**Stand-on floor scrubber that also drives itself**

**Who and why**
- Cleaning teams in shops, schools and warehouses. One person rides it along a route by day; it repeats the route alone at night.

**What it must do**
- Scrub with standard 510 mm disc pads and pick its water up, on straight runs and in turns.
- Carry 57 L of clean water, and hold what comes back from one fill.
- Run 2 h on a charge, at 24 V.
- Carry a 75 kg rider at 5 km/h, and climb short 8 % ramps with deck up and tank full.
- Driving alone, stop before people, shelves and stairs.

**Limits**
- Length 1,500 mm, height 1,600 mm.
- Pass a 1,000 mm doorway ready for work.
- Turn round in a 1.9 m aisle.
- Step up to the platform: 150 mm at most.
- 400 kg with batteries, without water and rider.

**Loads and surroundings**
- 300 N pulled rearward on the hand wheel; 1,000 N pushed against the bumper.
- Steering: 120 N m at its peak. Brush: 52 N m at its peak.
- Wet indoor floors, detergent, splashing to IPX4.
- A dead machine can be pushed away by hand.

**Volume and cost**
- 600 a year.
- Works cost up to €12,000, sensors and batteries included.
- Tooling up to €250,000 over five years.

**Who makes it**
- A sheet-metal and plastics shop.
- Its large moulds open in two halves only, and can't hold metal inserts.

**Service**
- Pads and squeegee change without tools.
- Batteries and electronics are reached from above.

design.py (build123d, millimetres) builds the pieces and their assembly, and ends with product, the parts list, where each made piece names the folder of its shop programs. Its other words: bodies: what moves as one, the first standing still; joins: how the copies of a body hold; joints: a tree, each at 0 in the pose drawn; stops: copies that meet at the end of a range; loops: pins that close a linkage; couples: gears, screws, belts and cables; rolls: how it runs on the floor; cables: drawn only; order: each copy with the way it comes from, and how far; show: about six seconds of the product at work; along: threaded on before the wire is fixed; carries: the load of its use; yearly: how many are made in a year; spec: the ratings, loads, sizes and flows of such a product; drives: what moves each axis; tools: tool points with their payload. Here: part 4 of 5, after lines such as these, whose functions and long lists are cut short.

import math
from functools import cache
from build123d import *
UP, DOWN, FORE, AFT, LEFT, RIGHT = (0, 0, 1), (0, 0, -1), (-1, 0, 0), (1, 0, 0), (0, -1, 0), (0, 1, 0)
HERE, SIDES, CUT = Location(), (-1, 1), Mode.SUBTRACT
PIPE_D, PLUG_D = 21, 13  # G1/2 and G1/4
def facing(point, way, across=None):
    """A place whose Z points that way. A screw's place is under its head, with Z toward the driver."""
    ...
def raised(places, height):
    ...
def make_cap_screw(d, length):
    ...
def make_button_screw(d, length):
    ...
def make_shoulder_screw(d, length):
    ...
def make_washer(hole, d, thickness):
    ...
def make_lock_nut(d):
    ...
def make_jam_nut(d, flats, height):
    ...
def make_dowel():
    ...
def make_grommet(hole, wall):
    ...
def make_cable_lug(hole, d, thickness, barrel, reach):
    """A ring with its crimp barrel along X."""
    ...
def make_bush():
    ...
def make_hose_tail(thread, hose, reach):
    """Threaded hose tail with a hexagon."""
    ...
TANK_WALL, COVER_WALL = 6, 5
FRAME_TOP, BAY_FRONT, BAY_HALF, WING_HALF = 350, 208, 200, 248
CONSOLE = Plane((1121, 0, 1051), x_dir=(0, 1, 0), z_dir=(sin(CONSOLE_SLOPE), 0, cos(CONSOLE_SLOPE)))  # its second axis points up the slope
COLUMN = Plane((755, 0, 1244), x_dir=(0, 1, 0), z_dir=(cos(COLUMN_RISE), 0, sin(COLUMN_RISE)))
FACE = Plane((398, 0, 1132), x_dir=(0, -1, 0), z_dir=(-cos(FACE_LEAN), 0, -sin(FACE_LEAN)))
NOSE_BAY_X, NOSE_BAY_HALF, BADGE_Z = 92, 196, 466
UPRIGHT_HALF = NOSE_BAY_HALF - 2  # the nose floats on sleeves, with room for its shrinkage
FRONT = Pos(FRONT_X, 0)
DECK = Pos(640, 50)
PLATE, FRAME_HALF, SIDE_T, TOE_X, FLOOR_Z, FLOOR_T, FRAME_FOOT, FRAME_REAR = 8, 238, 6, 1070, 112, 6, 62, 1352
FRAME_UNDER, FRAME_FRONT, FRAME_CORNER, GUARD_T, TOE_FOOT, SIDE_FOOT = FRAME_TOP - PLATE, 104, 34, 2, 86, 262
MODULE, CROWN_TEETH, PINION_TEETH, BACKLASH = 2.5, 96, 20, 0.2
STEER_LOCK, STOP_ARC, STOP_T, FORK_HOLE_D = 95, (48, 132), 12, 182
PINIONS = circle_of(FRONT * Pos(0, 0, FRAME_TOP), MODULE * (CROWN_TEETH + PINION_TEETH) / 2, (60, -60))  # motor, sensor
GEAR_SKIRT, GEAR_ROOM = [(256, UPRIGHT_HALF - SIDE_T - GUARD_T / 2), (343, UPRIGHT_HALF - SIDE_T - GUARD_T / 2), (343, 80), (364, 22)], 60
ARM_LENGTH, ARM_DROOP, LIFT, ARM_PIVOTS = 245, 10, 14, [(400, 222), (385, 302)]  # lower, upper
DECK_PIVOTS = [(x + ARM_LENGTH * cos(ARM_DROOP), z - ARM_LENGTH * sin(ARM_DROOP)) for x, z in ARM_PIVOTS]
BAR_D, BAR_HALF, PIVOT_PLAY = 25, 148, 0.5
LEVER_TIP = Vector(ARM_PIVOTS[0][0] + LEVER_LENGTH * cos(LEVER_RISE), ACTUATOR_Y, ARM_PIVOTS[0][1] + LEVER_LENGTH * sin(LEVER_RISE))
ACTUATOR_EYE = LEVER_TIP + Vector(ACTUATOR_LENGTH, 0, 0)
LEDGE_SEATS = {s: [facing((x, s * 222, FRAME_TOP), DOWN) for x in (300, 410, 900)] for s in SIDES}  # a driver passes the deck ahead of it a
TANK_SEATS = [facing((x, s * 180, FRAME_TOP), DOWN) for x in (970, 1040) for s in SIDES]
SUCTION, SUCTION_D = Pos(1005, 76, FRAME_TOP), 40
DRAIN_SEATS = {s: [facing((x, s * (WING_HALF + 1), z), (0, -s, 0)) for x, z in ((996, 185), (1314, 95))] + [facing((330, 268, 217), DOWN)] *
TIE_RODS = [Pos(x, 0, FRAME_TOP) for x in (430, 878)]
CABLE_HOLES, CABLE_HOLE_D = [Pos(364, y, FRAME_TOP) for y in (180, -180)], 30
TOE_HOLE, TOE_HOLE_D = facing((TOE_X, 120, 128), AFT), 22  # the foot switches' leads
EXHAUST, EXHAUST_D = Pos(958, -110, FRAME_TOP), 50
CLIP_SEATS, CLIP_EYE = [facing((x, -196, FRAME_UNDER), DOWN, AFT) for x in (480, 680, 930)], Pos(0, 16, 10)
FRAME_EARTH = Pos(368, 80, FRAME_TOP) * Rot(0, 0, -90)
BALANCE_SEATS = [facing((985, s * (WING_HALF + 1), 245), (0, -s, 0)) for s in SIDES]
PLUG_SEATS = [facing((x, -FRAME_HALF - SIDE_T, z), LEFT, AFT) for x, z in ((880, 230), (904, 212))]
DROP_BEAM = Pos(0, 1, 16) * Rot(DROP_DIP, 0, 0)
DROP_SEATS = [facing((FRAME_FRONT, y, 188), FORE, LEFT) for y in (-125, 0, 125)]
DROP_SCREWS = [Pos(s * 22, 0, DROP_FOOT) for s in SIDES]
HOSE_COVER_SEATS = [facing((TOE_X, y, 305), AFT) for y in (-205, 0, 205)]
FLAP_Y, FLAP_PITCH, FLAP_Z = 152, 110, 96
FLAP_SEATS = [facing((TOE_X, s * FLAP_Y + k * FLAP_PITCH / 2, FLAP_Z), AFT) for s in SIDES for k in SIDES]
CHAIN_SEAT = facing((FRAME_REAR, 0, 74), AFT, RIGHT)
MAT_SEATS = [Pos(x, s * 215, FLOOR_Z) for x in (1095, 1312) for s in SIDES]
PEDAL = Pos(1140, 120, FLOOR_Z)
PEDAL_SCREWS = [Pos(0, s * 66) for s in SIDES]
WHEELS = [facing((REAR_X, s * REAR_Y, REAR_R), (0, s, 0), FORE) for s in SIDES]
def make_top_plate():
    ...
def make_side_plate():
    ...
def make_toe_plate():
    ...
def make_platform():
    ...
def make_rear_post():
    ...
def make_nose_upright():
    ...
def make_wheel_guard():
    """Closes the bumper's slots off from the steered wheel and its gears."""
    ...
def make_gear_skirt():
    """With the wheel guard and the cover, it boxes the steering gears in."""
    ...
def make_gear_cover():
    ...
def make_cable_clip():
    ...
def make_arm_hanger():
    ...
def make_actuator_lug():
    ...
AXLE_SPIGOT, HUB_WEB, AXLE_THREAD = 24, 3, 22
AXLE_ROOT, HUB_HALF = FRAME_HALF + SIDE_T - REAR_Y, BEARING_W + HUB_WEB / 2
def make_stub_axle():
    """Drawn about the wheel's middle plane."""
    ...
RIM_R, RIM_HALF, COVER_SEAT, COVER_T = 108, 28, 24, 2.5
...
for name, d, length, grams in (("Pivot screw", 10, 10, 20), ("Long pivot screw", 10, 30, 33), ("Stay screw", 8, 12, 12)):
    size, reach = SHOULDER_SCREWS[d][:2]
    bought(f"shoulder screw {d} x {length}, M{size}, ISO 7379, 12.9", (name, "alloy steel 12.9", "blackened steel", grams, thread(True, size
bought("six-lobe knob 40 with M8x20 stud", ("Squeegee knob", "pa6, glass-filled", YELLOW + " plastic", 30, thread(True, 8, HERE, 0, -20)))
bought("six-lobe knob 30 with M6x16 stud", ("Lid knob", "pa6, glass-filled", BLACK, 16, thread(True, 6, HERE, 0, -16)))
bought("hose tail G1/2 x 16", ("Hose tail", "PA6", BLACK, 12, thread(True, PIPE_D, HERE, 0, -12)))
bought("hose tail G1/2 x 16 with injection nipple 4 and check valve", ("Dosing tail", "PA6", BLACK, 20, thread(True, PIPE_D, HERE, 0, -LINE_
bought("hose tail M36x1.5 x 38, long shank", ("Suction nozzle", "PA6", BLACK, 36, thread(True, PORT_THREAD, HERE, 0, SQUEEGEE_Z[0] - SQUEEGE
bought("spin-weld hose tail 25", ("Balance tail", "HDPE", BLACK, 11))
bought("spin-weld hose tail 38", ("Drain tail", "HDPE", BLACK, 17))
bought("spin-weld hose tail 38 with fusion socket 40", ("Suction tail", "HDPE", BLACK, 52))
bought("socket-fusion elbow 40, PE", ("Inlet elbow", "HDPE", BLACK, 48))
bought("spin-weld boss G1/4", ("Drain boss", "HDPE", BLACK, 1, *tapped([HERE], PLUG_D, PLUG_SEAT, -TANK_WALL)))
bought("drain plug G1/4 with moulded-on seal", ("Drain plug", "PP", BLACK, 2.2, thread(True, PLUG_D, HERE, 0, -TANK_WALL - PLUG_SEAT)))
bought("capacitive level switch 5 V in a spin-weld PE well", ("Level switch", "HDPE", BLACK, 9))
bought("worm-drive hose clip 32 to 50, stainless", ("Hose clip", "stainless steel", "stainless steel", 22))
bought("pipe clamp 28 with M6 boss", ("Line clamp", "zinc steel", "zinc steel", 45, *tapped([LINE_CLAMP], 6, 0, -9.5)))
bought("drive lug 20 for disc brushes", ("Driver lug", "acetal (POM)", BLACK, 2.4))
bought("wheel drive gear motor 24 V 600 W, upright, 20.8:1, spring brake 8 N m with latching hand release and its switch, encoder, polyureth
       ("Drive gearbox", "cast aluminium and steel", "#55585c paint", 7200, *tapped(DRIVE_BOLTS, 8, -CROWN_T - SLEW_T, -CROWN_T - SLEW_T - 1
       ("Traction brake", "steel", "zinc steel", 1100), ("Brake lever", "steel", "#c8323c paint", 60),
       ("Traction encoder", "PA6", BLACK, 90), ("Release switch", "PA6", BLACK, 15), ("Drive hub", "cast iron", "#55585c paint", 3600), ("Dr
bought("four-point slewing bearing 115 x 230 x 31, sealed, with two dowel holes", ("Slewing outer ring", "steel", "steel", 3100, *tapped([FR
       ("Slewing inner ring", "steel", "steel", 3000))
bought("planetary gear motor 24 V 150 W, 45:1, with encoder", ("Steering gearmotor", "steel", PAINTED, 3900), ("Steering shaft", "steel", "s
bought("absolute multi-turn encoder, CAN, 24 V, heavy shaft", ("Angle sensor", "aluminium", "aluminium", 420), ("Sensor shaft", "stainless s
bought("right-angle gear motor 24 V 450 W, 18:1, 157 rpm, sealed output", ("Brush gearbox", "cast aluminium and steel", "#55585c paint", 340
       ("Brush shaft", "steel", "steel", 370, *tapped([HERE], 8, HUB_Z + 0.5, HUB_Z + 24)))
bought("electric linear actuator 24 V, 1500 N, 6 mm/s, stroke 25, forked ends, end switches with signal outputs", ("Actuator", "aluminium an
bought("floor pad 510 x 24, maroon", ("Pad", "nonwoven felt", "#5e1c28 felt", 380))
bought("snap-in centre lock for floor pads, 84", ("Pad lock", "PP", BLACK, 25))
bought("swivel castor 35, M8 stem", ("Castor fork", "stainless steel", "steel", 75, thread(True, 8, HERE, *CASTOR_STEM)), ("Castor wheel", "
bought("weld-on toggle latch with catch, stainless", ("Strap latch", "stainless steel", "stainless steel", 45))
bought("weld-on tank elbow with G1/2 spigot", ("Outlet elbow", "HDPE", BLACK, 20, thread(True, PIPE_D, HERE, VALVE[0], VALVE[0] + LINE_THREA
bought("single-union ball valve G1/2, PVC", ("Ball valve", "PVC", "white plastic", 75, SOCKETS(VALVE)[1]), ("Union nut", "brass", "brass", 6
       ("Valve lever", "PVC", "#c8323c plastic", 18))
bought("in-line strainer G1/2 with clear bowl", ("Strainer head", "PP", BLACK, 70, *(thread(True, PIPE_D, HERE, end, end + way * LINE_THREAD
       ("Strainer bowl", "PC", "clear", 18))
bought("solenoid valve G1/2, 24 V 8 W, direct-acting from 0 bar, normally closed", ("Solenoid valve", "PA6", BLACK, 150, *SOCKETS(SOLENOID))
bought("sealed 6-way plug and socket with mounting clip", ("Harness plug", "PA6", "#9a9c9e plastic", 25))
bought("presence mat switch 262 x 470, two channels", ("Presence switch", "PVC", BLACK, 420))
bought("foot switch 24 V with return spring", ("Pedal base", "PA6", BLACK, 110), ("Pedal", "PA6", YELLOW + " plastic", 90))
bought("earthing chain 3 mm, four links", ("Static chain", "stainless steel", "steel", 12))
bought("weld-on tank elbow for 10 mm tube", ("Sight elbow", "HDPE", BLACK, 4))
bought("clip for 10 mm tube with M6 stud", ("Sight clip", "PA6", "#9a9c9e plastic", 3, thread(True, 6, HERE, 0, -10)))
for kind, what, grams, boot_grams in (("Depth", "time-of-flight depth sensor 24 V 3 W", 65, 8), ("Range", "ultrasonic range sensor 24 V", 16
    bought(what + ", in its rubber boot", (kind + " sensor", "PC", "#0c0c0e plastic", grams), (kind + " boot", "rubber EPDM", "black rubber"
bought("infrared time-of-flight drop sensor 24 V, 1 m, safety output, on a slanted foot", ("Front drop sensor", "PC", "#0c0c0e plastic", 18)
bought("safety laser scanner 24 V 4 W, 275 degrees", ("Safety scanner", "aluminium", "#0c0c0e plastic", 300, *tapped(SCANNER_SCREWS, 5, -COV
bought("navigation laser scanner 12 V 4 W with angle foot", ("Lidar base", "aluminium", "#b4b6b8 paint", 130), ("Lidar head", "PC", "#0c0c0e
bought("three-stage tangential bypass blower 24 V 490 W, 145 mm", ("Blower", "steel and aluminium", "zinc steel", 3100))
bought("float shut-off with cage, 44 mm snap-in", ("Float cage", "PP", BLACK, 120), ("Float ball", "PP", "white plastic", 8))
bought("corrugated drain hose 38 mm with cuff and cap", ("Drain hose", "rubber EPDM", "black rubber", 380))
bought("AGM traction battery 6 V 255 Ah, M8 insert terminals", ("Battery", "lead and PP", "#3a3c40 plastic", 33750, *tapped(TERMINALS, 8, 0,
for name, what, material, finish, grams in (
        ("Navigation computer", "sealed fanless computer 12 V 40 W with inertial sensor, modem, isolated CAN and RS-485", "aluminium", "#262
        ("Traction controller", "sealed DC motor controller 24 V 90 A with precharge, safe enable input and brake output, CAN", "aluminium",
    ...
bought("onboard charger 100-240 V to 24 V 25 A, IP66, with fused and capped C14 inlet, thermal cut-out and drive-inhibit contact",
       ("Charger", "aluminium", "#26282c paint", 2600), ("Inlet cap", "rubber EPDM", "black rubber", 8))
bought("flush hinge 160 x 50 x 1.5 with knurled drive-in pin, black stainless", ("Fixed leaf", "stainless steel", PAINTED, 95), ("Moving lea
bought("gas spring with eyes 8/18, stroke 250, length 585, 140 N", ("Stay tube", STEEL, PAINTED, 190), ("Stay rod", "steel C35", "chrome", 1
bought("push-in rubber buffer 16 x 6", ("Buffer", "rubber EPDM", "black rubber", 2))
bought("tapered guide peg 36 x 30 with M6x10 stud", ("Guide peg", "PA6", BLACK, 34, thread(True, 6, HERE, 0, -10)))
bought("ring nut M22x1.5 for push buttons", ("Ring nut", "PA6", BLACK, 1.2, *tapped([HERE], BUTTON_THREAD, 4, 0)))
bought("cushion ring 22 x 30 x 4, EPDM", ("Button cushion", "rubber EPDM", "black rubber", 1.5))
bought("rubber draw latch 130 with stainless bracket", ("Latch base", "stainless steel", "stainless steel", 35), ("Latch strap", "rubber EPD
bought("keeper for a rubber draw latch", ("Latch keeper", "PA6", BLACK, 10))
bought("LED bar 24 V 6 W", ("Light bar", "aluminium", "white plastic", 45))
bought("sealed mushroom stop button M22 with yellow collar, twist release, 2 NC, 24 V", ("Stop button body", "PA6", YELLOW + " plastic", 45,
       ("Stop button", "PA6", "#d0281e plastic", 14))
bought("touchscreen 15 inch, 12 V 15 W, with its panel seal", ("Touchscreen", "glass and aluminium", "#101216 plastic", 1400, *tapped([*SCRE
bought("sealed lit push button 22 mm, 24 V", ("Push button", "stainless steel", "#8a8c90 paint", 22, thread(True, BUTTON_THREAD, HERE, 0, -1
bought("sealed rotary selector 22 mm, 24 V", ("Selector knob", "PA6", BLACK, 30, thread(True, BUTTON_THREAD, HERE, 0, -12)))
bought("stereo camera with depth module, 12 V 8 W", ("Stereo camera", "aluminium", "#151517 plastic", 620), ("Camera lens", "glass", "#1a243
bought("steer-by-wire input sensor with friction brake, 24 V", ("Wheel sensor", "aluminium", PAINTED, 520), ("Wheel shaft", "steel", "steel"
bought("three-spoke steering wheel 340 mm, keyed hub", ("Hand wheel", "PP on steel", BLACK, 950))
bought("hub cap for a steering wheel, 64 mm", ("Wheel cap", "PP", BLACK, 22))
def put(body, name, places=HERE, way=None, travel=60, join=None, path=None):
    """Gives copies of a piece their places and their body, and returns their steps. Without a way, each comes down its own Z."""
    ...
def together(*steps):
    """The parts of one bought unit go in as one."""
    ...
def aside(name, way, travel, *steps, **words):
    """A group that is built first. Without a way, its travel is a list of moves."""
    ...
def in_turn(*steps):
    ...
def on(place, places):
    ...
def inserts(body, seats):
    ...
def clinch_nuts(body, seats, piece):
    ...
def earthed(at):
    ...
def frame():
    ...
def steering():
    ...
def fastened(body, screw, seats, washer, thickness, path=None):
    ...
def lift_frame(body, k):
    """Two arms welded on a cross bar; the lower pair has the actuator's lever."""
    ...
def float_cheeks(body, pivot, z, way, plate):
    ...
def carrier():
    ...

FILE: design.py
def deck():
    guides, pivots = on(DECK, GUIDES), [facing((x, DECK.position.Y + s * CHEEK_Y, z), (0, s, 0)) for x, z in DECK_PIVOTS for s in SIDES]
    return in_turn(
        aside("deck", DOWN, 400,
              put("deck", "Deck plate", DECK),
              put("deck", "Deck cheek", [DECK * Pos(0, s * (CHEEK_Y - PLATE / 2)) for s in SIDES], join=("Deck plate-1", "weld")),
              put("deck", "Deck housing", DECK, DOWN), fastened("deck", "Screw M6x12", on(DECK, HOUSING_SCREWS), "Wide washer M6", 1.6),
              put("deck", "Ring guide", guides, travel=200), put("swing ring", "Swing ring", SQUEEGEE, travel=200),
              put("deck", "Ring guide", [at * Pos(0, 0, GUIDE_HEIGHT) * Rot(180, 0, 0) for at in guides], UP, 200),
              fastened("deck", "Screw M6x20 cap", raised(guides, GUIDE_HEIGHT), "Washer M6", 1.6),
              aside("swing bracket", UP, 120, put("swing ring", "Swing bracket", SQUEEGEE), float_cheeks("swing ring", FLOAT_PIVOTS[0], BRACKET_Z, DOWN, "Swing bracket-1")),
              put("swing ring", "Screw M6x12", on(SQUEEGEE, BRACKET_BOLTS)), put("deck", "Hose tail", DECK * WATER_INLET),
              together(put("deck", "Brush gearbox", DECK, travel=260), put("deck", "Brush motor", DECK), put("brush", "Brush shaft", DECK)),
              put("deck", "Screw M8x20 cap", on(DECK, MOTOR_BOLTS), travel=180),
              lift_frame("lower arms", 0), lift_frame("upper arms", 1),
              put("deck", "Pivot screw", pivots, travel=200), put("deck", "Jam nut M8", [at * facing((0, 0, -PLATE), DOWN) for at in pivots], travel=12)),
        *(put(body, "Pivot screw", [facing((x, s * BAR_HALF, z), (0, s, 0)) for s in SIDES], travel=130) for body, (x, z) in zip(("lower arms", "upper arms"), ARM_PIVOTS)),
        together(put("actuator", "Actuator", ACTUATOR, path=[[0, 0, -45], [30, 0, -15], [115, 0, 0], [0, -300, 0]]), put("actuator rod", "Actuator rod", ACTUATOR)),
        *(in_turn(put(body, "Long pivot screw", facing(eye + Vector(0, FORK_W / 2, 0), LEFT), travel=200),
                  put(body, "Nut M8", facing(eye + Vector(0, FORK_W / 2, 0), RIGHT), path=[[0, 15, 0], [40, 0, -55], [0, -250, 0]]))
          for body, eye in (("actuator", ACTUATOR_EYE), ("actuator rod", LEVER_TIP))),
        aside("brush hub", DOWN, 130, put("brush", "Hub plate", DECK), put("brush", "Brush hub", DECK, join=("Hub plate-1", "weld"))),
        fastened("brush", "Screw M8x20 cap", [DECK * facing((0, 0, HUB_Z), DOWN)], "Wide washer M8", 2),
        aside("pad driver", DOWN, 80, put("pad driver", "Pad driver", DECK), put("pad driver", "Driver lug", on(DECK, LUGS)), put("pad driver", "Screw 4.8x25", raised(on(DECK, LUGS), LUG_HEIGHT)),
              put("pad driver", "Pad", DECK, DOWN), put("pad driver", "Pad lock", DECK, DOWN, join=("Pad driver-1", "snap")), turn={"at": list(DECK.position), "axis": list(UP), "angle": LUG_TWIST}))


def squeegee():
    front, rear, straps = SQUEEGEE * FRONT_ARC, SQUEEGEE * REAR_ARC, raised(on(SQUEEGEE, STRAP_SEATS), BLADE_T + STRAP_T)
    axle = SQUEEGEE * ROLLER
    return in_turn(
        aside("squeegee", DOWN, 120,
              put("squeegee", "Squeegee body", SQUEEGEE), put("squeegee", "Front blade", front, DOWN), put("squeegee", "Front strap", front),
              put("squeegee", "Screw M5x16", straps[: len(FRONT_SCREWS)]), put("squeegee", "Rear blade", rear, DOWN),
              aside("rear strap", UP, 60, put("squeegee", "Long strap", rear), put("squeegee", "Short strap", rear), put("squeegee", "Strap latch", rear, join=("Long strap-1", "Short strap-1", "weld"))),
              put("squeegee", "Screw M5x16", straps[len(FRONT_SCREWS) :]), put("squeegee", "Suction nozzle", SQUEEGEE * PORT),
              put("squeegee", "Roller arm", SQUEEGEE), put("squeegee", "Screw M6x20", on(SQUEEGEE, ROLLER_ARM_SCREWS)),
              put("roller", "Guide roller", axle * Pos(0, 0, 0.2)), put("squeegee", "Long pivot screw", axle), put("squeegee", "Jam nut M8", axle * facing((0, 0, -PLATE), DOWN))),
        *(put("squeegee", "Squeegee knob", SQUEEGEE * at, path=[[0, 0, 30], [0, s * 500, 0]]) for s, at in zip(SIDES, KNOBS)))


def rear_wheel(k):
    at, body, hub = WHEELS[k], ("left wheel", "right wheel")[k], f"Wheel hub-{k + 1}"
    way = tuple(Plane(at).z_dir)
    bearing = lambda seat: together(put(body, "Bearing outer", seat, join=(hub, "press")), put("frame", "Bearing inner", seat))
    return in_turn(
        aside(body, way, 120, put(body, "Wheel hub", at), put(body, "Wheel tread", at, travel=80, join=(hub, "overmould")), bearing(at * Pos(0, 0, HUB_WEB / 2)),
              put("frame", "Bearing spacer", at * Rot(180, 0, 0)), bearing(at * Rot(180, 0, 0) * Pos(0, 0, HUB_WEB / 2))),
        fastened("frame", "Screw M8x20 cap", [at * Pos(0, 0, HUB_HALF)], "Wide washer M8", 2),
        put(body, "Wheel cover", at), put(body, "Screw 3.5x13", raised(on(at, COVER_SCREWS), COVER_T)))


def platform():
    return in_turn(
        put("frame", "Flap", [facing((TOE_X, s * FLAP_Y, FLAP_Z), AFT, RIGHT) for s in SIDES], DOWN, 80), put("frame", "Short sleeve", FLAP_SEATS),
        fastened("frame", "Screw M6x12", raised(FLAP_SEATS, SHORT_SLEEVE_L), "Wide washer M6", 1.6),
        put("frame", "Static chain", CHAIN_SEAT), fastened("frame", "Screw M6x12", [CHAIN_SEAT * Pos(0, 0, 3)], "Washer M6", 1.6),
        put("frame", "Presence switch", travel=260), put("frame", "Mat", travel=260), put("frame", "Sleeve", MAT_SEATS), fastened("frame", "Screw M6x16", raised(MAT_SEATS, SLEEVE_L), "Wide washer M6", 1.6),
        together(put("frame", "Pedal base", PEDAL, travel=260), put("pedal", "Pedal", PEDAL)), put("frame", "Screw M5x10", raised(on(PEDAL, PEDAL_SCREWS), 4), travel=260),
        put("frame", "Hose cover", way=UP, travel=200), put("frame", "Screw M6x12", raised(HOSE_COVER_SEATS, GUARD_T), travel=320),
        put("frame", "Harness plug", PLUG_SEATS), put("frame", "Screw M5x10", raised(PLUG_SEATS, 4)))


def wall(side, name):
    """A side wall with its inserts; its fittings are welded on, polyethylene to polyethylene."""
    welded = (name + "-1", "weld")
    return in_turn(put("frame", name), inserts("frame", wall_inserts(side)), put("frame", "Balance tail", BALANCE_SEATS[side > 0], join=welded),
                   put("frame", "Drain boss", DRAIN_SEATS[side], join=welded), put("frame", "Drain plug", raised(DRAIN_SEATS[side], PLUG_SEAT)),
                   put("frame", "Sight elbow", SIGHT_SEATS[::3], join=welded) if side > 0 else put("frame", "Outlet elbow", LINE, DOWN, join=welded))


def from_below(seats):
    """A tank's screws go straight up from under the machine."""
    return in_turn(put("frame", "Heavy washer M6", raised(seats, PLATE), travel=340), put("frame", "Screw M6x20", raised(seats, PLATE + 3), travel=340))


def walls():
    tether = FILLER * TETHER
    return in_turn(
        aside("left wall", LEFT, 200, wall(-1, "Left wall"), put("frame", "Level switch", EMPTY_SWITCH, join=("Left wall-1", "weld")), put("frame", "Filler cap", FILLER, join=("Left wall-1", "press")),
              put("frame", "Short sleeve", tether), fastened("frame", "Screw M6x16", [tether * Pos(0, 0, SHORT_SLEEVE_L)], "Wide washer M6", 1.6)),
        aside("right wall", RIGHT, 200, wall(1, "Right wall"), put("frame", "Sight clip", SIGHT_SEATS[1:3])), from_below([*LEDGE_SEATS[-1], *LEDGE_SEATS[1]]),
        aside("water line", None, [[20, 0, 0], [0, -200, 0]],
              together(put("frame", "Ball valve", LINE), put("frame", "Union nut", LINE), put("tap", "Valve lever", LINE)), together(put("frame", "Strainer head", LINE), put("frame", "Strainer bowl", LINE)),
              put("frame", "Line clamp", LINE, join=("Strainer head-1", "clamp")), put("frame", "Solenoid valve", LINE), put("frame", "Dosing tail", DOSING_TAIL)),
        fastened("frame", "Screw M6x16", [LINE * LINE_CLAMP * Pos(0, 0, SIDE_T)], "Wide washer M6", 1.6, [[0, 25, 0], [-110, 0, 0], [0, 0, -180]]))


def units(names):
    steps = [put("frame", name, UNITS[name][-1], travel=100) for name in names]
    if "Charger" in names:
        steps[0] = together(steps[0], put("frame", "Inlet cap", UNITS["Charger"][-1]))
    return in_turn(*steps, put("frame", "Screw M5x10", screws_of(names), travel=100))


def nose_and_front():
    uprights = raised(NOSE_SEATS, UPRIGHT_HALF - NOSE_BAY_HALF - COVER_WALL)
    sensors = [together(put("frame", kind + " boot", at, join=("Nose-1", "press")), put("frame", kind + " sensor", at))
               for kind, places in (("Depth", PORTS), ("Range", EYES), ("Drop", DROPS)) for at in places]
    return in_turn(
        put("frame", "Front drop sensor", [at * DROP_BEAM for at in DROP_SEATS], FORE, 120), put("frame", "Screw M5x10", [seat * at for seat in DROP_SEATS for at in DROP_SCREWS], travel=120),
        aside("nose", FORE, 300, put("frame", "Nose"), inserts("frame", NOSE_INSERTS), *sensors,
              put("frame", "Safety scanner", SCANNERS, FORE, 170), put("frame", "Screw M5x10", [at * screw for at in SCANNERS for screw in SCANNER_SCREWS], travel=80),
              together(put("frame", "Lidar base", LIDAR, AFT, 260), put("frame", "Lidar head", LIDAR)), put("frame", "Screw M6x12", raised(LIDAR_SEATS, SHEET_T), travel=200)),
        put("frame", "Sleeve", uprights, travel=90), fastened("frame", "Screw M6x16", raised(uprights, SLEEVE_L), "Wide washer M6", 1.6),
        put("frame", "Sleeve", TIER_SEATS, travel=25), put("frame", "Wide washer M6", raised(TIER_SEATS, SLEEVE_L), travel=25), put("frame", "Screw M6x20", raised(TIER_SEATS, SLEEVE_L + 1.6), travel=25),
        aside("front wall", UP, 400, put("frame", "Front wall"), inserts("frame", FRONT_WALL_INSERTS), put("frame", "Fixed leaf"),
              put("frame", "Screw M6x12", raised(WALL_HINGE_SEATS, LEAF_T)), aside("bulkhead", AFT, 60, put("frame", "Bulkhead"), clinch_nuts("frame", BULKHEAD_NUTS, "Bulkhead")),
              put("frame", "Screw M6x12", raised(FRONT_SEATS, SHEET_T), travel=90)),
        put("frame", "Screw M6x12", raised([*BULKHEAD_SEATS[-1], *BULKHEAD_SEATS[1]], SHEET_T), travel=25), earthed(BULKHEAD_EARTH), units(ON_BULKHEAD))


def supply():
    board = on(BOARD, BOARD_SCREWS)
    return in_turn(
        put("frame", "Battery tray", travel=720), put("frame", "Battery", BATTERIES, UP, 720, ("Battery tray-1", "rests")),
        put("frame", "Battery bar", travel=450), put("frame", "Nut M8", raised(TIE_RODS, BAR_TOP - FRAME_TOP), travel=450),
        put("frame", "Battery lug", BATTERY_LUGS), put("frame", "Screw M8x16 cap", raised(BATTERY_LUGS, 3)),
        aside("electronics", UP, 400, put("frame", "Electronics tray"), clinch_nuts("frame", TRAY_NUTS, "Electronics tray"),
              put("frame", "Standoff", raised(board, -STANDOFF_H), DOWN, join=("Electronics tray-1", "press")),
              put("frame", "Main board", BOARD), put("frame", "Screw M3x6", raised(board, BOARD_T)), earthed(TRAY_EARTH),
              put("frame", "Board cover", BOARD_COVER, travel=100), put("frame", "Screw M5x10", on(BOARD_COVER, BOARD_COVER_SCREWS), travel=100), units(ON_TRAY)),
        put("frame", "Screw M6x12", raised([*TRAY_SEATS[-1], *TRAY_SEATS[1]], SHEET_T), travel=180))

def recovery():
    riser, through_mouth = facing(DRAIN, UP, RISER - DRAIN), [[34, 0, 0], [0, 0, 160]]
    return in_turn(
        aside("recovery tank", UP, 900, put("frame", "Recovery tank"), inserts("frame", TANK_INSERTS), put("frame", "Drain tail", facing(DRAIN, DOWN), join=("Recovery tank-1", "weld")),
              aside("standpipe", DOWN, 600, put("frame", "Standpipe", SUCTION), put("frame", "Suction tail", facing(SUCTION.position, DOWN), join=("Standpipe-1", "Recovery tank-1", "weld"))),
              put("frame", "Inlet elbow", SUCTION * Pos(0, 0, STANDPIPE[1]), travel=120, join=("Standpipe-1", "weld")), put("frame", "Level switch", FULL_SWITCH, join=("Recovery tank-1", "weld")),
              put("frame", "Port gasket", BLOWER * facing((0, 0, -TANK_WALL), DOWN), path=through_mouth),
              together(put("frame", "Float cage", BLOWER, join=("Recovery tank-1", "snap"), path=through_mouth), put("frame", "Float ball", BLOWER)),
              put("frame", "Port gasket", BLOWER), put("frame", "Blower", BLOWER), put("frame", "Screw M6x12", raised(on(BLOWER, BLOWER_SCREWS), 4), travel=200),
              put("frame", "Hose holder", way=AFT, travel=90), put("frame", "Screw M6x12", raised(HOLDER_SEATS, HOLDER_T), travel=90),
              aside("drain hose", DOWN, 560, put("frame", "Drain hose", riser, join=("Drain tail-1", "press")), put("frame", "Hose clip", riser, join=("Drain hose-1", "clamp"))),
              put("frame", "Latch keeper", KEEPER), put("frame", "Screw M6x12", raised(on(KEEPER, KEEPER_SCREWS), 3)),
              put("frame", "Lid gasket"), put("frame", "Tank lid"), put("frame", "Lid knob", raised(LID_SEATS, GASKET_GAP + LID_T))),
        from_below(TANK_SEATS))


def stay(side):
    """A gas spring on its block."""
    name, shift, run = STAY_NAMES[side], Pos(0, side * STAY_Y), STAY_HEAD - STAY_FOOT
    at, way = shift * facing(STAY_FOOT, run, run.cross(Vector(RIGHT))), (0, -side, 0)
    return in_turn(
        put("frame", "Hood prop", facing(PROP_SEATS[side][0].position, way, AFT), way, 40), put("frame", "Screw M6x12", raised(PROP_SEATS[side], PROP_T), travel=40),
        put("frame", "Stay block", Pos(0, (side - 1) * (BAY_HALF - STAY_BLOCK / 2)), way, 40), put("frame", "Screw M6x20 cap", raised(STAY_BLOCK_SEATS[side], STAY_BLOCK), travel=40),
        together(put(name + " tube", "Stay tube", at, way, 40), put(name + " rod", "Stay rod", at)), put("frame", "Stay screw", stay_shoulder(STAY_FOOT, side), travel=30))


def stay_shoulder(eye, side):
    return facing(eye + Vector(0, side * (BAY_HALF - STAY_BLOCK), 0), (0, -side, 0))


def hood():
    face, column, console = Location(FACE), Location(COLUMN), Location(CONSOLE)
    slope, under = HEAD_UNDERSIDE.x_dir, HEAD_UNDERSIDE.z_dir
    backer_way = lambda side: [[-15, 0, 0], [0, -side * 95, 0], [-135, 0, -22], [-70, 0, -50], list(under * 140)]
    return in_turn(
        stay(-1), stay(1),
        aside("hood", UP, 300, put("hood", "Hood"), inserts("hood", HOOD_INSERTS), put("hood", "Guide peg", GUIDE_PEGS),
              put("hood", "Buffer", BUFFERS, join=("Hood-1", "press")), put("hood", "Stay bracket", list(STAY_BRACKETS.values())),
              *(put("hood", "Screw M6x16", raised(on(at, STAY_BRACKET_SCREWS), STAY_T)) for at in STAY_BRACKETS.values()),
              together(put("hood", "Stop button body", STOP_BUTTON, travel=120), put("stop button", "Stop button", STOP_BUTTON)),
              put("hood", "Button cushion", STOP_BUTTON * facing((0, 0, -3.6), DOWN)), put("hood", "Ring nut", STOP_BUTTON * facing((0, 0, -7.6), DOWN)),
              put("hood", "Band spacer", BAND_TIES, Plane(BAND_TIES[0]).z_dir * -1),
              aside("light band", DOWN, 200, put("hood", "Light band"), inserts("hood", BAND_INSERTS), put("hood", "Moving leaf", way=DOWN),
                    put("hood", "Screw M6x12", raised(BAND_HINGE_SEATS, LEAF_T))),
              put("hood", "Light bar", BAND_SEATS[1] * Pos(0, 0, COVER_WALL), travel=120), put("hood", "Screw M6x16", raised(BAND_SEATS, COVER_WALL + 3), travel=120),
              fastened("hood", "Screw M6x20", raised(BAND_TIES, BAND_GAP + COVER_WALL), "Wide washer M6", 1.6, [list(Plane(BAND_TIES[0]).z_dir * 450)]),
              aside("head", UP, 300, put("hood", "Head"), inserts("hood", HEAD_SEATS),
                    *(put("hood", "Column backer", column * Pos(0, 0, -COVER_WALL - COLUMN_T / 2) * Rot(0, 90 - 90 * s, 0), path=backer_way(s)) for s in SIDES),
                    put("hood", "Column plate", column), put("hood", "Screw M6x20", raised(on(column, COLUMN_SCREWS), COLUMN_T)),
                    aside("camera bracket", None, [list(slope * 65 - under * 6), list(under * 160)], put("hood", "Camera bracket", face), clinch_nuts("hood", on(face, CAMERA_NUTS), "Camera bracket")),
                    put("hood", "Screw M5x10", on(face, FACE_SCREWS)),
                    together(put("hood", "Stereo camera", face), put("hood", "Camera lens", [face * Pos(s * LENS_Y, 0) for s in SIDES])), put("hood", "Screw M5x10", on(face, CAMERA_SCREWS))),
              fastened("hood", "Screw M6x16", raised(HEAD_SEATS, COVER_WALL), "Wide washer M6", 1.6),
              put("hood", "Column grommet", column * COLUMN_LEAD * Pos(0, 0, COLUMN_T), join=("Column plate-1", "press")),
              put("hood", "Console gasket", console, travel=100),
              aside("console", CONSOLE.z_dir, 200, put("hood", "Console panel", PANEL), put("hood", "Touchscreen", PANEL), put("hood", "Screw M5x10", on(PANEL, SCREEN_SCREWS)),
                    put("hood", "Push button", on(PANEL, BUTTONS)), put("hood", "Selector knob", PANEL * KNOB),
                    put("hood", "Ring nut", [PANEL * at * facing((0, 0, -PANEL_T), DOWN) for at in (*BUTTONS, KNOB)])),
              put("hood", "Screw M6x16", raised(on(PANEL, PANEL_SCREWS), PANEL_T)), put("hood", "Screw M5x16", raised(on(console, PANEL_FOOT_SCREWS), COVER_WALL), travel=150)),
        put("frame", "Hinge pin", facing(HINGE + Vector(0, HINGE_HALF, 0), RIGHT), travel=330, join=("Fixed leaf-1", "press")),
        put("hood", "Stay screw", [stay_shoulder(STAY_HEAD, s) for s in SIDES], travel=30),
        together(put("hood", "Wheel sensor", column), put("hand wheel", "Wheel shaft", column)), put("hood", "Screw M5x10", on(column, SENSOR_SCREWS), travel=100),
        put("hand wheel", "Hand wheel", column), fastened("hand wheel", "Nut M12", [column * Pos(0, 0, WHEEL_NUT)], "Washer M12", 2.5),
        put("hand wheel", "Wheel cap", column, join=("Hand wheel-1", "snap")),
        together(put("hood", "Latch base", LATCH), put("latch", "Latch strap", LATCH)), put("hood", "Screw M6x12", raised(on(LATCH, LATCH_SCREWS), 2)))


STAY_NAMES = {-1: "left stay", 1: "right stay"}
ORDER = in_turn(frame(), steering(), deck(), platform(), walls(), rear_wheel(0), rear_wheel(1), nose_and_front(), supply(), recovery(), carrier(), squeegee(), hood())


# ---------------------------------------------------------------- axes
def hinge(name, base, moves, at, axis=None, **words):
    """A hinge at a point about an axis, or about a place's Z."""
    point, axis = (at.position, Plane(at).z_dir) if axis is None else (at, axis)
    return {"name": name, "type": "hinge", "on": base, "moves": moves, "at": list(point), "axis": list(axis), **words}


def slide(*places, **words):
    return {**hinge(*places, **words), "type": "slide"}


def hood_opening():
    """The angle at which the gas spring is fully out."""
    a, b = ((Vector(p.X, 0, p.Z) - HINGE) for p in (STAY_HEAD, STAY_FOOT))
    return round(math.degrees(math.acos((a.length**2 + b.length**2 - STAY_OPEN**2) / (2 * a.length * b.length))) - a.get_angle(b), 1)


(LOWER_PIVOT, UPPER_PIVOT), (LOWER_END, UPPER_END) = ([(x, DECK.position.Y, z) for x, z in pivots] for pivots in (ARM_PIVOTS, DECK_PIVOTS))
FLOAT_AXIS = Plane(SQUEEGEE).y_dir * -1
float_eye = lambda at: (SQUEEGEE * at * Pos(0, 0, PLATE / 2)).position
stay_eye_at = lambda eye, side: eye + Vector(0, side * STAY_Y, 0)
JOINTS = [
    hinge("steering", "frame", "fork", FRONT * Pos(0, 0, FRAME_UNDER - SLEW_T / 2), range=[-STEER_LOCK, STEER_LOCK]),
    hinge("traction", "fork", "drive wheel", FRONT * AXLE),
    hinge("brake release", "fork", "brake lever", FRONT * BRAKE_PIN, range=[0, 15], holds_by=["Brake lever-1", "Traction brake-1"]),
    hinge("steering pinion", "frame", "steering pinion", PINIONS[0]), hinge("sensor pinion", "frame", "sensor pinion", PINIONS[1]),
    *(hinge(name, "frame", name, at.position, RIGHT) for name, at in zip(("left wheel", "right wheel"), WHEELS)),
    hinge("deck lift", "frame", "lower arms", LOWER_PIVOT, LEFT, range=[0, LIFT]),
    hinge("upper arms", "frame", "upper arms", UPPER_PIVOT, LEFT), hinge("deck level", "lower arms", "deck", LOWER_END, LEFT),
    hinge("actuator swing", "frame", "actuator", ACTUATOR_EYE, LEFT), slide("actuator stroke", "actuator", "actuator rod", ACTUATOR, range=[STROKE_OUT - STROKE, STROKE_OUT]),
    hinge("brush", "deck", "brush", DECK * Pos(0, 0, DECK_TOP)),
    hinge("driver lock", "brush", "pad driver", DECK * Pos(0, 0, HUB_Z + HUB_PLATE_T / 2), range=[0, round(LUG_TWIST + lug_play(LUG_HEAD + 1), 1)], holds_by="load"),
    hinge("squeegee swing", "deck", "swing ring", DECK * Pos(0, 0, RING_Z + RING_T / 2), range=[-SWING_RANGE - SWING, SWING_RANGE - SWING], holds_by="load"),
    hinge("squeegee float", "swing ring", "float link 1", float_eye(FLOAT_PIVOTS[0]), FLOAT_AXIS, range=[-FLOAT_SINK, FLOAT_RISE], holds_by="load", after={"deck lift": LIFT}),
    *(hinge(f"float link {k + 1}", "swing ring", f"float link {k + 1}", float_eye(at), FLOAT_AXIS) for k, at in enumerate(FLOAT_PIVOTS) if k),
    hinge("squeegee level", "float link 1", "squeegee", float_eye(FLOAT_ENDS[0]), FLOAT_AXIS),
    *(hinge(f"castor {k + 1}", "squeegee", f"castor {k + 1}", SQUEEGEE * at * CASTOR_AXLE) for k, at in enumerate(CASTORS)),
    hinge("guide roller", "squeegee", "roller", SQUEEGEE * ROLLER * Pos(0, 0, ROLLER_T / 2)),
    hinge("pedal", "frame", "pedal", (PEDAL * Pos(PEDAL_HINGE)).position, LEFT, range=[0, PEDAL_TRAVEL], holds_by=["Pedal-1", "Pedal base-1"]),
    hinge("tap", "frame", "tap", LINE * TAP, range=[0, 90], holds_by=["Valve lever-1", "Ball valve-1"]),
    hinge("hood", "frame", "hood", HINGE, LEFT, range=[0, hood_opening()], after={"latch": 60}),
    hinge("latch", "hood", "latch", (LATCH * LATCH_PIN).position, LEFT, range=[0, 90], holds_by=["Latch strap-1", "Latch keeper-1"]),
    *(hinge(name + " swing", "frame", name + " tube", stay_eye_at(STAY_FOOT, s), LEFT) for s, name in STAY_NAMES.items()),
    *(slide(name + " stroke", name + " tube", name + " rod", stay_eye_at(STAY_FOOT, s), (STAY_HEAD - STAY_FOOT).normalized(), range=[0, STAY_OPEN - STAY_SHUT]) for s, name in STAY_NAMES.items()),
    hinge("hand wheel", "hood", "hand wheel", Location(COLUMN) * Pos(0, 0, 35), holds_by=["Wheel shaft-1", "Wheel sensor-1"]),
    slide("stop button", "hood", "stop button", STOP_BUTTON * Rot(180, 0, 0), range=[0, 5], holds_by=["Stop button-1", "Stop button body-1"])]


# ---------------------------------------------------------------- cables and hoses
# Mains: 100 to 240 V, 7 A, at the charger's fused inlet only. Its earth goes on to bulkhead, tray and frame, each by a screw of its own; the 24 V side is isolated.
# Battery rail: four 6 V blocks in series, 24 V (29.4 on charge), by 50 mm2 through a 200 A fuse and a 250 A disconnect plug. Only the charger (30 A fuse) and the open
#   contacts of power relay and main contactors hang on it, so a parked machine draws nothing.
# Switched rail: 24 V, 15 A fuse, behind the power relay, which the console's power button latches. It feeds converter, safety controller and main board.
# Drive rail: 24 V behind two 200 A main contactors in series; 85 A in work, 175 A with every motor at its peak. Each channel of the safety controller holds one coil and
#   reads its mirror contact. It drops both for the stop button, the presence switch, a safety scanner, a drop sensor that loses the floor, a latched brake lever, or mains on the charger.
#   Traction controller (90 A): motor by two single cores of 16 mm2, brake and encoder by the six-core lead. It precharges itself from the switched rail. The safety
#     controller takes its enable away before the contactors open; the brake falls with either.
#   Steering controller (16 A, 25 A fuse): gear motor and its encoder by one lead, angle sensor by another; hand wheel sensor over the hood's harness.
#   Brush contactor (19 A, 43 at its peak, 50 A fuse, 6 mm2) and vacuum contactor (21 A, 30 A fuse, 4 mm2); the main board switches their coils.
# Main board (switched rail, 4.2 A, 6.3 A fuse): light bar and horn; and behind a contact that the safety controller opens with the drive rail, deck actuator (1.5 A),
#   solenoid valve, dosing pump and those coils.
#   It reads the actuator's two end signals and the two level switches: a full or an empty tank shuts off water and brush and ends the run. RS-485 to the computer.
# Safety controller (24 V, 2 A): safety scanners, drop, range and depth sensors, pedal, presence switch, stop button, the brake lever's switch, the charger's inhibit contact.
# Computer rail: converter, 12 V, 10 A. Computer, and through it touchscreen, horn and direction buttons, selector, stereo camera and lidar.
# Leads other than those of 16 and 50 mm2 have all their cores in one sheath. Plugs, cable ties and the clips of the hoses that are listed here aren't drawn
BLACK_LEAD, RED_LEAD, GREY_LEAD, EARTH_LEAD = "black rubber", "red rubber", "grey rubber", "#8fae2b rubber"


def lead(d, finish, *stops):
    """A cable through points on the frame; a body's name moves the points after it to that body."""
    body, points = "frame", []
    for stop in stops:
        if isinstance(stop, str):
            body = stop
        else:
            points.append((body, stop.position if isinstance(stop, Location) else Vector(stop)))
    runs = [(b - a).normalized() for (_, a), (_, b) in zip(points, points[1:])]
    return {"d": d, "finish": finish, "through": [[body, list(at), list((a + b).normalized())] for (body, at), a, b in zip(points, runs[:1] + runs, runs + runs[-1:])]}


def socket(name, k=0, rise=40):
    """The way out of a unit's socket."""
    length, _, height, *_, places = UNITS[name]
    return [places[k] * Pos(length / 2 - 16, 0, height + z) for z in (-8, rise - 8)]


def patch(d, finish, source, target, rise=45):
    """A lead from one unit on the tray to another, in an arch."""
    a, b = (socket(*unit) if isinstance(unit, tuple) else socket(unit) if isinstance(unit, str) else unit for unit in (source, target))
    start, end = a[-1].position, b[-1].position
    middle = (start + end) / 2
    return lead(d, finish, *a, (middle.X, middle.Y, max(start.Z, end.Z) + rise * min(1, (start - end).length / 150)), *b[::-1])


def pole(k, sign):
    """The way out of a battery's lug."""
    return [BATTERY_LUGS[2 * k + (sign > 0)] * Pos(x, 0, z) for x, z in ((32, 6.7), (46, 9))]


def earth(at):
    return [at * Pos(x, 0, z) for x, z in ((20, 2.7), (32, 10))]


def from_board(x, side=1):
    """The way from a plug on the board's right or left edge, out under its cover."""
    return [BOARD * Pos(x, side * y, BOARD_T + z) for y, z in ((34, 10), (38, 32), (58, 48), (64, 90))]


def forward(source, y, z=810):
    """From a socket over the tray's front edge and down."""
    return [*source, (390, y, z), (345, y, 760), (330, y, 690)]


def through_plate(k):
    return [CABLE_HOLES[k] * Pos(0, 0, z) for z in (70, -4)]


def along_frame(source):
    """Down through the plate, and aft through the clips under it."""
    return [*forward(source, -172), *through_plate(1), (385, -196, 316), *(at * CLIP_EYE for at in CLIP_SEATS[:2])]


def to_nose(source, side):
    return [*forward(source, side * 172), (220, side * 150, 540)]


def down_guard(y, z):
    """Down the gap between the nose and the wheel guard."""
    return [(112, y * 1.05, 430), (100, y, 365), (99, y, z)]


def steering_loop(y, unit="Traction controller"):
    """From a controller to a loop that hangs behind the motor, and rises as the wheel steers."""
    return [*forward(socket(unit), y), (368, y, 560), (376, y, 440), (356, y, 414), "fork", (325, y, 412), (305, y, 432), (300, y, 466)]


def hood_loop(source, y):
    """From a socket forward to a loop by the hinge, which the hood takes up as it opens."""
    return [*source, (395, y, 805), "hood", (304, y, 725), (300, y, 800)]


def into_hood(source, y):
    """Through that loop, and along the hood's underside into it."""
    return [*hood_loop(source, y), (330, y, 832), (440, y, 890), (500, y, 975)]


behind = lambda at, depth: [at * Pos(0, 0, -depth - 14), at * Pos(0, 0, -depth)]
COMPUTER, SAFETY = socket("Navigation computer"), socket("Safety controller")
CABLES = [
    *(lead(13, BLACK_LEAD, *pole(k, 1), *pole(n, -1)[::-1]) for k, n in ((0, 2), (2, 3), (3, 1))),
    lead(13, RED_LEAD, *pole(1, 1), (520, 120, 678), (815, 172, 676), (848, 172, 705), (846, 168, 770), (826, 160, 812), (760, 156, 816), *socket("Main fuse")[::-1]),
    lead(13, BLACK_LEAD, *pole(0, -1), (540, -172, 678), (815, -172, 676), (848, -170, 705), (846, -160, 770), (822, -130, 802), *socket("Battery plug")[::-1]),
    patch(13, RED_LEAD, "Main fuse", "Battery plug", 60), patch(13, RED_LEAD, "Battery plug", ("Main contactor", 0), 14), patch(13, RED_LEAD, ("Main contactor", 0), ("Main contactor", 1)),
    patch(9, RED_LEAD, ("Main contactor", 1), "Traction controller"), patch(9, BLACK_LEAD, "Battery plug", "Traction controller", 70),
    patch(9, BLACK_LEAD, "Battery plug", "Fuse block"), patch(9, RED_LEAD, ("Main contactor", 1), "Fuse block", 14),
    *(patch(d, BLACK_LEAD, "Fuse block", unit, 55) for d, unit in ((7, "Steering controller"), (11, ("Contactor", 0)), (9, ("Contactor", 1)), (7, "Power relay"))),
    *(patch(d, BLACK_LEAD, "Power relay", unit, 60) for d, unit in ((6, "Converter"), (5, "Safety controller"), (5, from_board(-50, -1)), (4, "Traction controller"))),
    patch(6, BLACK_LEAD, "Converter", "Navigation computer"), *(patch(5, GREY_LEAD, "Safety controller", ("Main contactor", k), 30) for k in (0, 1)),
    patch(4, GREY_LEAD, "Safety controller", "Traction controller", 60), patch(5, BLACK_LEAD, "Safety controller", from_board(-37, -1)),
    patch(4, GREY_LEAD, "Navigation computer", from_board(-23, -1)), patch(4, GREY_LEAD, "Navigation computer", "Safety controller"),
    *(patch(4, GREY_LEAD, "Navigation computer", unit, 60) for unit in ("Traction controller", "Steering controller")),
    *(patch(4, GREY_LEAD, from_board(x), ("Contactor", k)) for k, x in enumerate((-52, -39))),
    lead(9, BLACK_LEAD, *socket("Charger"), (345, 50, 800), (640, -70, 835), *socket("Fuse block")[::-1]),
    lead(4, GREY_LEAD, *socket("Charger"), (345, 40, 805), (560, -100, 825), *SAFETY[::-1]),
    lead(4, EARTH_LEAD, *socket("Charger"), (300, 165, 760), *earth(BULKHEAD_EARTH)[::-1]),
    lead(4, EARTH_LEAD, *earth(BULKHEAD_EARTH), (300, 180, 770), (510, 186, 765), *earth(TRAY_EARTH)[::-1]),
    lead(4, EARTH_LEAD, *earth(BULKHEAD_EARTH), (290, 176, 700), (345, 60, 600), (366, 30, 400), *earth(FRAME_EARTH)[::-1]),
    *(lead(9, finish, *steering_loop(y), (292.7, y, 484)) for finish, y in ((RED_LEAD, -6), (BLACK_LEAD, 6))),
    lead(6, GREY_LEAD, *steering_loop(-20), (292, -20, 515), (258, -20, 540)),
    lead(4, GREY_LEAD, *steering_loop(20, "Safety controller"), (292, 20, 515), (274, 18, 536), (273.5, 6, 536)),
    lead(8, BLACK_LEAD, *forward(socket("Steering controller"), 126), PINIONS[0] * Pos(0, 0, 228)),
    lead(5, GREY_LEAD, *forward(socket("Steering controller"), -35), (312, -110, 540), PINIONS[1] * Pos(0, 0, 74)),
    lead(11, BLACK_LEAD, *forward(socket("Contactor", 0), 160, 825), *through_plate(0), (366, 182, 290), (420, 184, 252), "deck", (600, 170, 215), (730, 150, 240), (820, 98, 214)),
    lead(9, BLACK_LEAD, *socket("Contactor", 1), (650, 90, 870), (705, -20, 900), BLOWER * Pos(0, 0, 190)),
    lead(6, BLACK_LEAD, *forward(from_board(42), -178), *through_plate(1), (366, -180, 280), (430, -175, 255), "actuator", (485, -142, 284), (514, -139, 292)),
    lead(4, BLACK_LEAD, *forward(from_board(-26), -184), *through_plate(1), (368, -186, 260), (470, -195, 225), (560, -195, 195), (568, -218, 185)),
    *(lead(4, BLACK_LEAD, *along_frame(SAFETY), CLIP_SEATS[2] * CLIP_EYE, (1020, -200, 322), (1052, -60, 240), (1044, 110, 150), TOE_HOLE * Pos(0, 0, -3), *end)
      for end in ([(1092, 120, 118)], [(1082, 96, 120), (1084, 42, 114)])),
    *(lead(5, GREY_LEAD, *along_frame(SAFETY), (760, -214, 322), (at.position.X - 40, -222, 230), (at.position.X - 14, -236, 176),
           at * Pos(4, -40, 10), at * Pos(0, -22, 10)) for at in PLUG_SEATS),
    lead(4, BLACK_LEAD, *forward(from_board(-13), -56), *socket("Dosing pump")[::-1]),
    lead(4, BLACK_LEAD, *from_board(13), (350, -50, 815), *socket("Horn")[::-1]),
    lead(4, GREY_LEAD, *from_board(-5, -1), (700, -130, 830), (880, -160, 868), *behind(FULL_SWITCH * Rot(180, 0, 0), LEVEL_SOCKET)),
    lead(4, GREY_LEAD, *forward(from_board(11, -1), -172), *through_plate(1), (360, -186, 270), *behind(EMPTY_SWITCH * Rot(180, 0, 0), LEVEL_SOCKET)),
    *(lead(4, GREY_LEAD, *to_nose(SAFETY, s), *down_guard(at.position.Y + s * 6, 240), at * Pos(0, 10, 8)) for s, at in zip((-1, 1, 1), DROP_SEATS)),
    lead(5, BLACK_LEAD, *to_nose(COMPUTER, -1), *down_guard(-142, 335), LIDAR * Pos(28, 0, 14)),
    *(lead(5, BLACK_LEAD, *to_nose(SAFETY, s), *down_guard(s * 70, 190), (96, s * 100, 142), (88, s * 170, 134), (100, s * 245, 136), at * Pos(0, -s * 32, 10)) for s, at in zip(SIDES, SCANNERS)),
    *(lead(4, GREY_LEAD, *to_nose(SAFETY, s), (130, s * 92, 445), NOSE_LEADS[2 * k], (72, s * 100, 448), *way)
      for k, s in enumerate(SIDES) for way in (behind(PORTS[k], 28), [(72, s * 170, 440), (105, s * 203, 450), PORTS[k + 2] * Pos(0, 0, -28)], [(74, s * 160, 495), *behind(EYES[k], 20)])),
    lead(4, GREY_LEAD, *to_nose(SAFETY, 1), (130, 90, 445), NOSE_LEADS[2], (70, 60, 480), *behind(EYES[2], 20)),
    *(lead(4, BLACK_LEAD, *to_nose(SAFETY, s), *down_guard(s * 88, 285), NOSE_LEADS[2 * k + 1], (64, s * 130, 254), (70, s * 240, 245), *behind(DROPS[k], 20)) for k, s in enumerate(SIDES)),
    lead(4, BLACK_LEAD, *hood_loop(from_board(0), 15), (250, 15, 815), (212, 10, 825), BAND_SEATS[1] * Pos(0, -20, 16)),
    lead(7, BLACK_LEAD, *into_hood(COMPUTER, -70), (800, -50, 1060), *behind(PANEL * Pos(0, 130), 24)),
    *(lead(4, GREY_LEAD, "hood", PANEL * Pos(math.copysign(110, at.position.X), 216, -18), PANEL * Pos(math.copysign(145, at.position.X), 240, -55), *behind(PANEL * at, 28))
      for at in (BUTTONS[0], *BUTTONS[2:], KNOB)),
    lead(4, GREY_LEAD, *into_hood(socket("Power relay"), -80), (740, -120, 1080), *behind(PANEL * BUTTONS[1], 28)),
    lead(6, BLACK_LEAD, *into_hood(COMPUTER, -30), HEAD_LEAD * Pos(0, 0, 50), HEAD_LEAD, HEAD_LEAD * Pos(-25, 0, -35), Location(FACE) * Pos(0, 20, -70), Location(FACE) * Pos(0, 20, -CAMERA_DEPTH)),
    lead(4, GREY_LEAD, *into_hood(socket("Steering controller"), 30), HEAD_LEAD * Pos(0, 6, 50), HEAD_LEAD * Pos(0, 6), HEAD_LEAD * Pos(20, 6, -35),
         *(Location(COLUMN) * COLUMN_LEAD * Pos(0, 0, z) for z in (-40, 6)), Location(COLUMN) * Pos(-18, 22, 30)),
    lead(5, YELLOW + " rubber", *into_hood(SAFETY, 70), (720, 100, 1080), *behind(STOP_BUTTON, 45)),
    # Hoses: solution, balance between the side walls, detergent, sight tube, suction, exhaust
    lead(18, "#6e7274 rubber", DOSING_TAIL * Pos(0, 0, DOSING_BODY + 32), (690, -256, 188), (702, -190, 205), (620, -110, 228), "deck", (560, -15, 230), (549, 44, 200), DECK * WATER_INLET * Pos(0, 0, 40)),
    lead(30, BLACK_LEAD, BALANCE_SEATS[0] * Pos(0, 0, 40), (1000, -160, 250), (1032, -60, 290), (1044, 76, 300), (1036, 120, 290), (1005, 165, 258), BALANCE_SEATS[1] * Pos(0, 0, 40)),
    lead(5, "clear", *socket("Detergent cartridge", 0, 24), (322, -90, 715), *socket("Dosing pump")[::-1]),
    lead(5, "clear", *socket("Dosing pump"), (335, -150, 600), *through_plate(1), (372, -190, 240), (480, -182, 205), (585, -190, 190), *behind(DOSING_TAIL * DOSING_NIPPLE * Rot(180, 0, 0), 0)),
    lead(10, "clear", *(at * Pos(20, 0, 9) for at in SIGHT_SEATS[::3])),
    # The suction hose is a wire-wound stretch hose, 140 long when shut and 420 drawn out, that bends on its own diameter. It spans 165 (raised) to 330 (swung left).
    lead(44, BLACK_LEAD, "squeegee", *(SQUEEGEE * PORT * Pos(0, 0, z) for z in (40, 70)), "frame", *(SUCTION * Pos(0, 0, z) for z in (-65, -40))),
    lead(44, BLACK_LEAD, *(BLOWER * BLOWER_OUTLET * Pos(0, 0, z) for z in (0, 10)), *(EXHAUST * Pos(0, 0, z) for z in (240, 200, -50)))]

product = {
    "name": "Autonomous stand-on floor scrubber", "yearly": 600,

    "pieces": PIECES, "bodies": BODIES, "joins": JOINS, "joints": JOINTS, "order": ORDER, "cables": CABLES,
    # The actuator's pin runs in the lever's slot; it is listed at the slot's end, where it lifts
    "loops": [{"between": list(pair), "at": list(at), "axis": list(axis)} for *pair, at, axis in (
        ("upper arms", "deck", UPPER_END, LEFT), ("actuator rod", "lower arms", LEVER_TIP, LEFT), *((name + " rod", "hood", stay_eye_at(STAY_HEAD, s), LEFT) for s, name in STAY_NAMES.items()),
        *((f"float link {k + 1}", "squeegee", float_eye(at), FLOAT_AXIS) for k, at in enumerate(FLOAT_ENDS) if k))],
    "couples": [{"follows": name, "drive": "steering", "ratio": -CROWN_TEETH / PINION_TEETH, "between": [f"Pinion-{k + 1}", "Crown gear-1"]} for k, name in enumerate(("steering pinion", "sensor pinion"))],
    "stops": [{"joint": "hood", "at": 0, "between": ["Buffer-1", "Left wall-1"]}, {"joint": "hood", "at": hood_opening(), "between": ["Stay rod-1", "Stay tube-1"]},
              *({"joint": "steering", "at": s * STEER_LOCK, "between": ["Steering stop-1", "Top plate-1"]} for s in SIDES),
              {"joint": "squeegee float", "at": -FLOAT_SINK, "between": ["Float link-1", "Swing bracket-1"]}, {"joint": "squeegee float", "at": FLOAT_RISE, "between": ["Float cheek-1", "Squeegee carrier-1"]},
              *({"joint": "squeegee swing", "at": s * SWING_RANGE - SWING, "between": ["Swing ring-1", f"Ring guide-{k}"]} for s, k in zip(SIDES, (2, 3)))],
    "rolls": {"along": list(FORE), "wheels": [["traction", "Drive tyre-1"], ["left wheel", "Wheel tread-1"], ["right wheel", "Wheel tread-2"]], "driven_by": "traction"},
    "drives": [{"joint": "traction", "by": ["Traction motor-1", "Drive hub-1"], "rated": 40, "peak": 116, "speed": 720, "brake": True},
               {"joint": "steering", "by": ["Steering gearmotor-1", "Steering shaft-1"], "rated": 60, "peak": 120, "speed": 82},
               {"joint": "brush", "by": ["Brush motor-1", "Brush shaft-1"], "rated": 23, "peak": 52, "speed": 942},
               {"joint": "deck lift", "by": ["Actuator-1", "Actuator rod-1"], "rated": 104, "peak": 104, "speed": 5, "brake": True}],
    "tools": [{"on": "Pad-1", "at": list(DECK.position), "payload_kg": 2}, {"on": "Mat-1", "at": [1220, 0, FLOOR_Z + SWITCH_T + MAT_T], "payload_kg": 75}],  # water in the pad; the rider
    "carries": [{"on": ["Mat-1"], "newtons": 750}],
    "show": [{"move": {"deck lift": LIFT, "squeegee float": -FLOAT_SINK, "squeegee swing": 0}, "seconds": 1},
             {"move": {"deck lift": 0, "squeegee float": 0, "squeegee swing": 0, "brush": 360}, "seconds": 1}, {"light": True, "seconds": 0.3},
             {"move": {"traction": -360, "brush": 1440, "squeegee swing": -SWING}, "seconds": 2, "steady": True},
             {"move": {"steering": 60, "hand wheel": 180, "brush": 1980, "squeegee swing": -2 * SWING}, "seconds": 1},
             {"move": {"steering": 0, "hand wheel": 0, "brush": 2520, "squeegee swing": 0}, "seconds": 1}],
    "spec": {"size": [1355, None, 1441], "grams": 348000, "volts": 24, "ip": 4,
             "loads": [{"on": "Hand wheel-1", "newtons": 300, "way": list(AFT)}, {"on": "Nose-1", "newtons": 1000, "way": list(AFT), "at": [-6, 0, 100]},
                       {"joint": "steering", "newton_metres": 120}, {"joint": "brush", "newton_metres": 52}],
             "flows": [{"of": "water", "bar": 0.1, "in": list((OUTLET * Pos(0, 0, -8)).position), "out": list((DOSING_TAIL * Pos(0, 0, 48)).position),
                        "open": {"tap": 0}, "shut": {"tap": 90}, "bore": 8}]}}

if __name__ == "__main__":
    assembly = Compound(children=[
        *[at * make_top_plate() for at in PLACES["Top plate"]],  # Top plate
        *[at * make_arm_hanger() for at in PLACES["Arm hanger"]],  # Arm hanger
        *[at * make_actuator_lug() for at in PLACES["Actuator lug"]],  # Actuator lug
        *[at * make_nose_upright() for at in PLACES["Nose upright"]],  # Nose upright
        *[at * make_wheel_guard() for at in PLACES["Wheel guard"]],  # Wheel guard
        *[at * make_gear_skirt() for at in PLACES["Gear skirt"]],  # Gear skirt
        *[at * make_side_plate() for at in PLACES["Side plate"]],  # Side plate
        *[at * make_line_lug() for at in PLACES["Line lug"]],  # Line lug
        *[at * make_toe_plate() for at in PLACES["Toe plate"]],  # Toe plate
        *[at * make_platform() for at in PLACES["Platform"]],  # Platform
        *[at * make_rear_post() for at in PLACES["Rear post"]],  # Rear post
        *[at * make_stub_axle() for at in PLACES["Stub axle"]],  # Stub axle
        *[at * make_tie_rod() for at in PLACES["Tie rod"]],  # Tie rod
        *[at * make_lock_nut(8) for at in PLACES["Nut M8"]],  # Nut M8
        *[at * make_bush() for at in PLACES["Bush"]],  # Bush
        *[at * make_grommet(CABLE_HOLE_D, PLATE) for at in PLACES["Cable grommet"]],  # Cable grommet
        *[at * make_grommet(EXHAUST_D, PLATE) for at in PLACES["Hose grommet"]],  # Hose grommet
        *[at * make_grommet(TOE_HOLE_D, FLOOR_T) for at in PLACES["Toe grommet"]],  # Toe grommet
        *[at * make_cable_clip() for at in PLACES["Cable clip"]],  # Cable clip
        *[at * make_front_drop_sensor() for at in PLACES["Front drop sensor"]],  # Front drop sensor
        *[at * make_button_screw(5, 10) for at in PLACES["Screw M5x10"]],  # Screw M5x10
        *[at * make_cable_lug(5.3, 10, 1, 5, 20) for at in PLACES["Earth lug"]],  # Earth lug
        *[at * make_button_screw(5, 6) for at in PLACES["Screw M5x6"]],  # Screw M5x6
        *[at * make_drive_gearbox() for at in PLACES["Drive gearbox"]],  # Drive gearbox
        *[at * make_traction_motor() for at in PLACES["Traction motor"]],  # Traction motor
        *[at * make_traction_brake() for at in PLACES["Traction brake"]],  # Traction brake
        *[at * make_brake_lever() for at in PLACES["Brake lever"]],  # Brake lever
        *[at * make_traction_encoder() for at in PLACES["Traction encoder"]],  # Traction encoder
        *[at * make_release_switch() for at in PLACES["Release switch"]],  # Release switch
        *[at * make_drive_hub() for at in PLACES["Drive hub"]],  # Drive hub
        *[at * make_drive_tyre() for at in PLACES["Drive tyre"]],  # Drive tyre
        *[at * make_gear_cover() for at in PLACES["Gear cover"]],  # Gear cover
        *[at * make_washer(6.4, SLEEVE_D, GEAR_ROOM) for at in PLACES["Long sleeve"]],  # Long sleeve
        *[at * make_crown_gear() for at in PLACES["Crown gear"]],  # Crown gear
        *[at * make_slewing_inner() for at in PLACES["Slewing inner ring"]],  # Slewing inner ring
        *[at * make_slewing_outer() for at in PLACES["Slewing outer ring"]],  # Slewing outer ring
        *[at * make_dowel() for at in PLACES["Dowel"]],  # Dowel
        *[at * make_cap_screw(8, 55) for at in PLACES["Screw M8x55 cap"]],  # Screw M8x55 cap
        *[at * make_steering_stop() for at in PLACES["Steering stop"]],  # Steering stop
        *[at * make_cap_screw(8, 65) for at in PLACES["Screw M8x65 cap"]],  # Screw M8x65 cap
        *[at * make_cap_screw(8, 20) for at in PLACES["Screw M8x20 cap"]],  # Screw M8x20 cap
        *[at * make_cap_screw(6, 70) for at in PLACES["Screw M6x70 cap"]],  # Screw M6x70 cap
        *[at * make_steering_gearmotor() for at in PLACES["Steering gearmotor"]],  # Steering gearmotor
        *[at * make_pinion_shaft() for at in PLACES["Steering shaft"]],  # Steering shaft
        *[at * make_pinion() for at in PLACES["Pinion"]],  # Pinion
        *[at * make_washer(8.4, 24, 2) for at in PLACES["Wide washer M8"]],  # Wide washer M8
        *[at * make_cap_screw(6, 16) for at in PLACES["Screw M6x16 cap"]],  # Screw M6x16 cap
        *[at * make_angle_sensor() for at in PLACES["Angle sensor"]],  # Angle sensor
        *[at * make_pinion_shaft() for at in PLACES["Sensor shaft"]],  # Sensor shaft
        *[at * make_deck_plate() for at in PLACES["Deck plate"]],  # Deck plate
        *[at * make_deck_cheek() for at in PLACES["Deck cheek"]],  # Deck cheek
        *[at * make_deck_housing() for at in PLACES["Deck housing"]],  # Deck housing
        *[at * make_washer(6.4, 18, 1.6) for at in PLACES["Wide washer M6"]],  # Wide washer M6
        *[at * make_washer(6.4, 17, 3) for at in PLACES["Heavy washer M6"]],  # Heavy washer M6
        *[at * make_button_screw(6, 12) for at in PLACES["Screw M6x12"]],  # Screw M6x12
        *[at * make_ring_guide() for at in PLACES["Ring guide"]],  # Ring guide
        *[at * make_swing_ring() for at in PLACES["Swing ring"]],  # Swing ring
        *[at * make_washer(6.4, 12, 1.6) for at in PLACES["Washer M6"]],  # Washer M6
        *[at * make_cap_screw(6, 20) for at in PLACES["Screw M6x20 cap"]],  # Screw M6x20 cap
        *[at * make_squeegee_carrier() for at in PLACES["Squeegee carrier"]],  # Squeegee carrier
        *[at * make_swing_bracket() for at in PLACES["Swing bracket"]],  # Swing bracket
        *[at * make_float_cheek() for at in PLACES["Float cheek"]],  # Float cheek
        *[at * make_float_link() for at in PLACES["Float link"]],  # Float link
        *[at * make_castor_fork() for at in PLACES["Castor fork"]],  # Castor fork
        *[at * make_castor_wheel() for at in PLACES["Castor wheel"]],  # Castor wheel
        *[at * make_hose_tail(PIPE_D, 16, 12) for at in PLACES["Hose tail"]],  # Hose tail
        *[at * make_brush_gearbox() for at in PLACES["Brush gearbox"]],  # Brush gearbox
        *[at * make_brush_motor() for at in PLACES["Brush motor"]],  # Brush motor
        *[at * make_brush_shaft() for at in PLACES["Brush shaft"]],  # Brush shaft
        *[at * make_lift_bar() for at in PLACES["Lift bar"]],  # Lift bar
        *[at * make_lift_arm() for at in PLACES["Lift arm"]],  # Lift arm
        *[at * make_lift_lever() for at in PLACES["Lift lever"]],  # Lift lever
        *[at * make_shoulder_screw(10, 10) for at in PLACES["Pivot screw"]],  # Pivot screw
        *[at * make_jam_nut(8, 13, 4) for at in PLACES["Jam nut M8"]],  # Jam nut M8
        *[at * make_actuator_housing() for at in PLACES["Actuator"]],  # Actuator
        *[at * make_actuator_rod() for at in PLACES["Actuator rod"]],  # Actuator rod
        *[at * make_shoulder_screw(10, 30) for at in PLACES["Long pivot screw"]],  # Long pivot screw
        *[at * make_hub_plate() for at in PLACES["Hub plate"]],  # Hub plate
        *[at * make_brush_hub() for at in PLACES["Brush hub"]],  # Brush hub
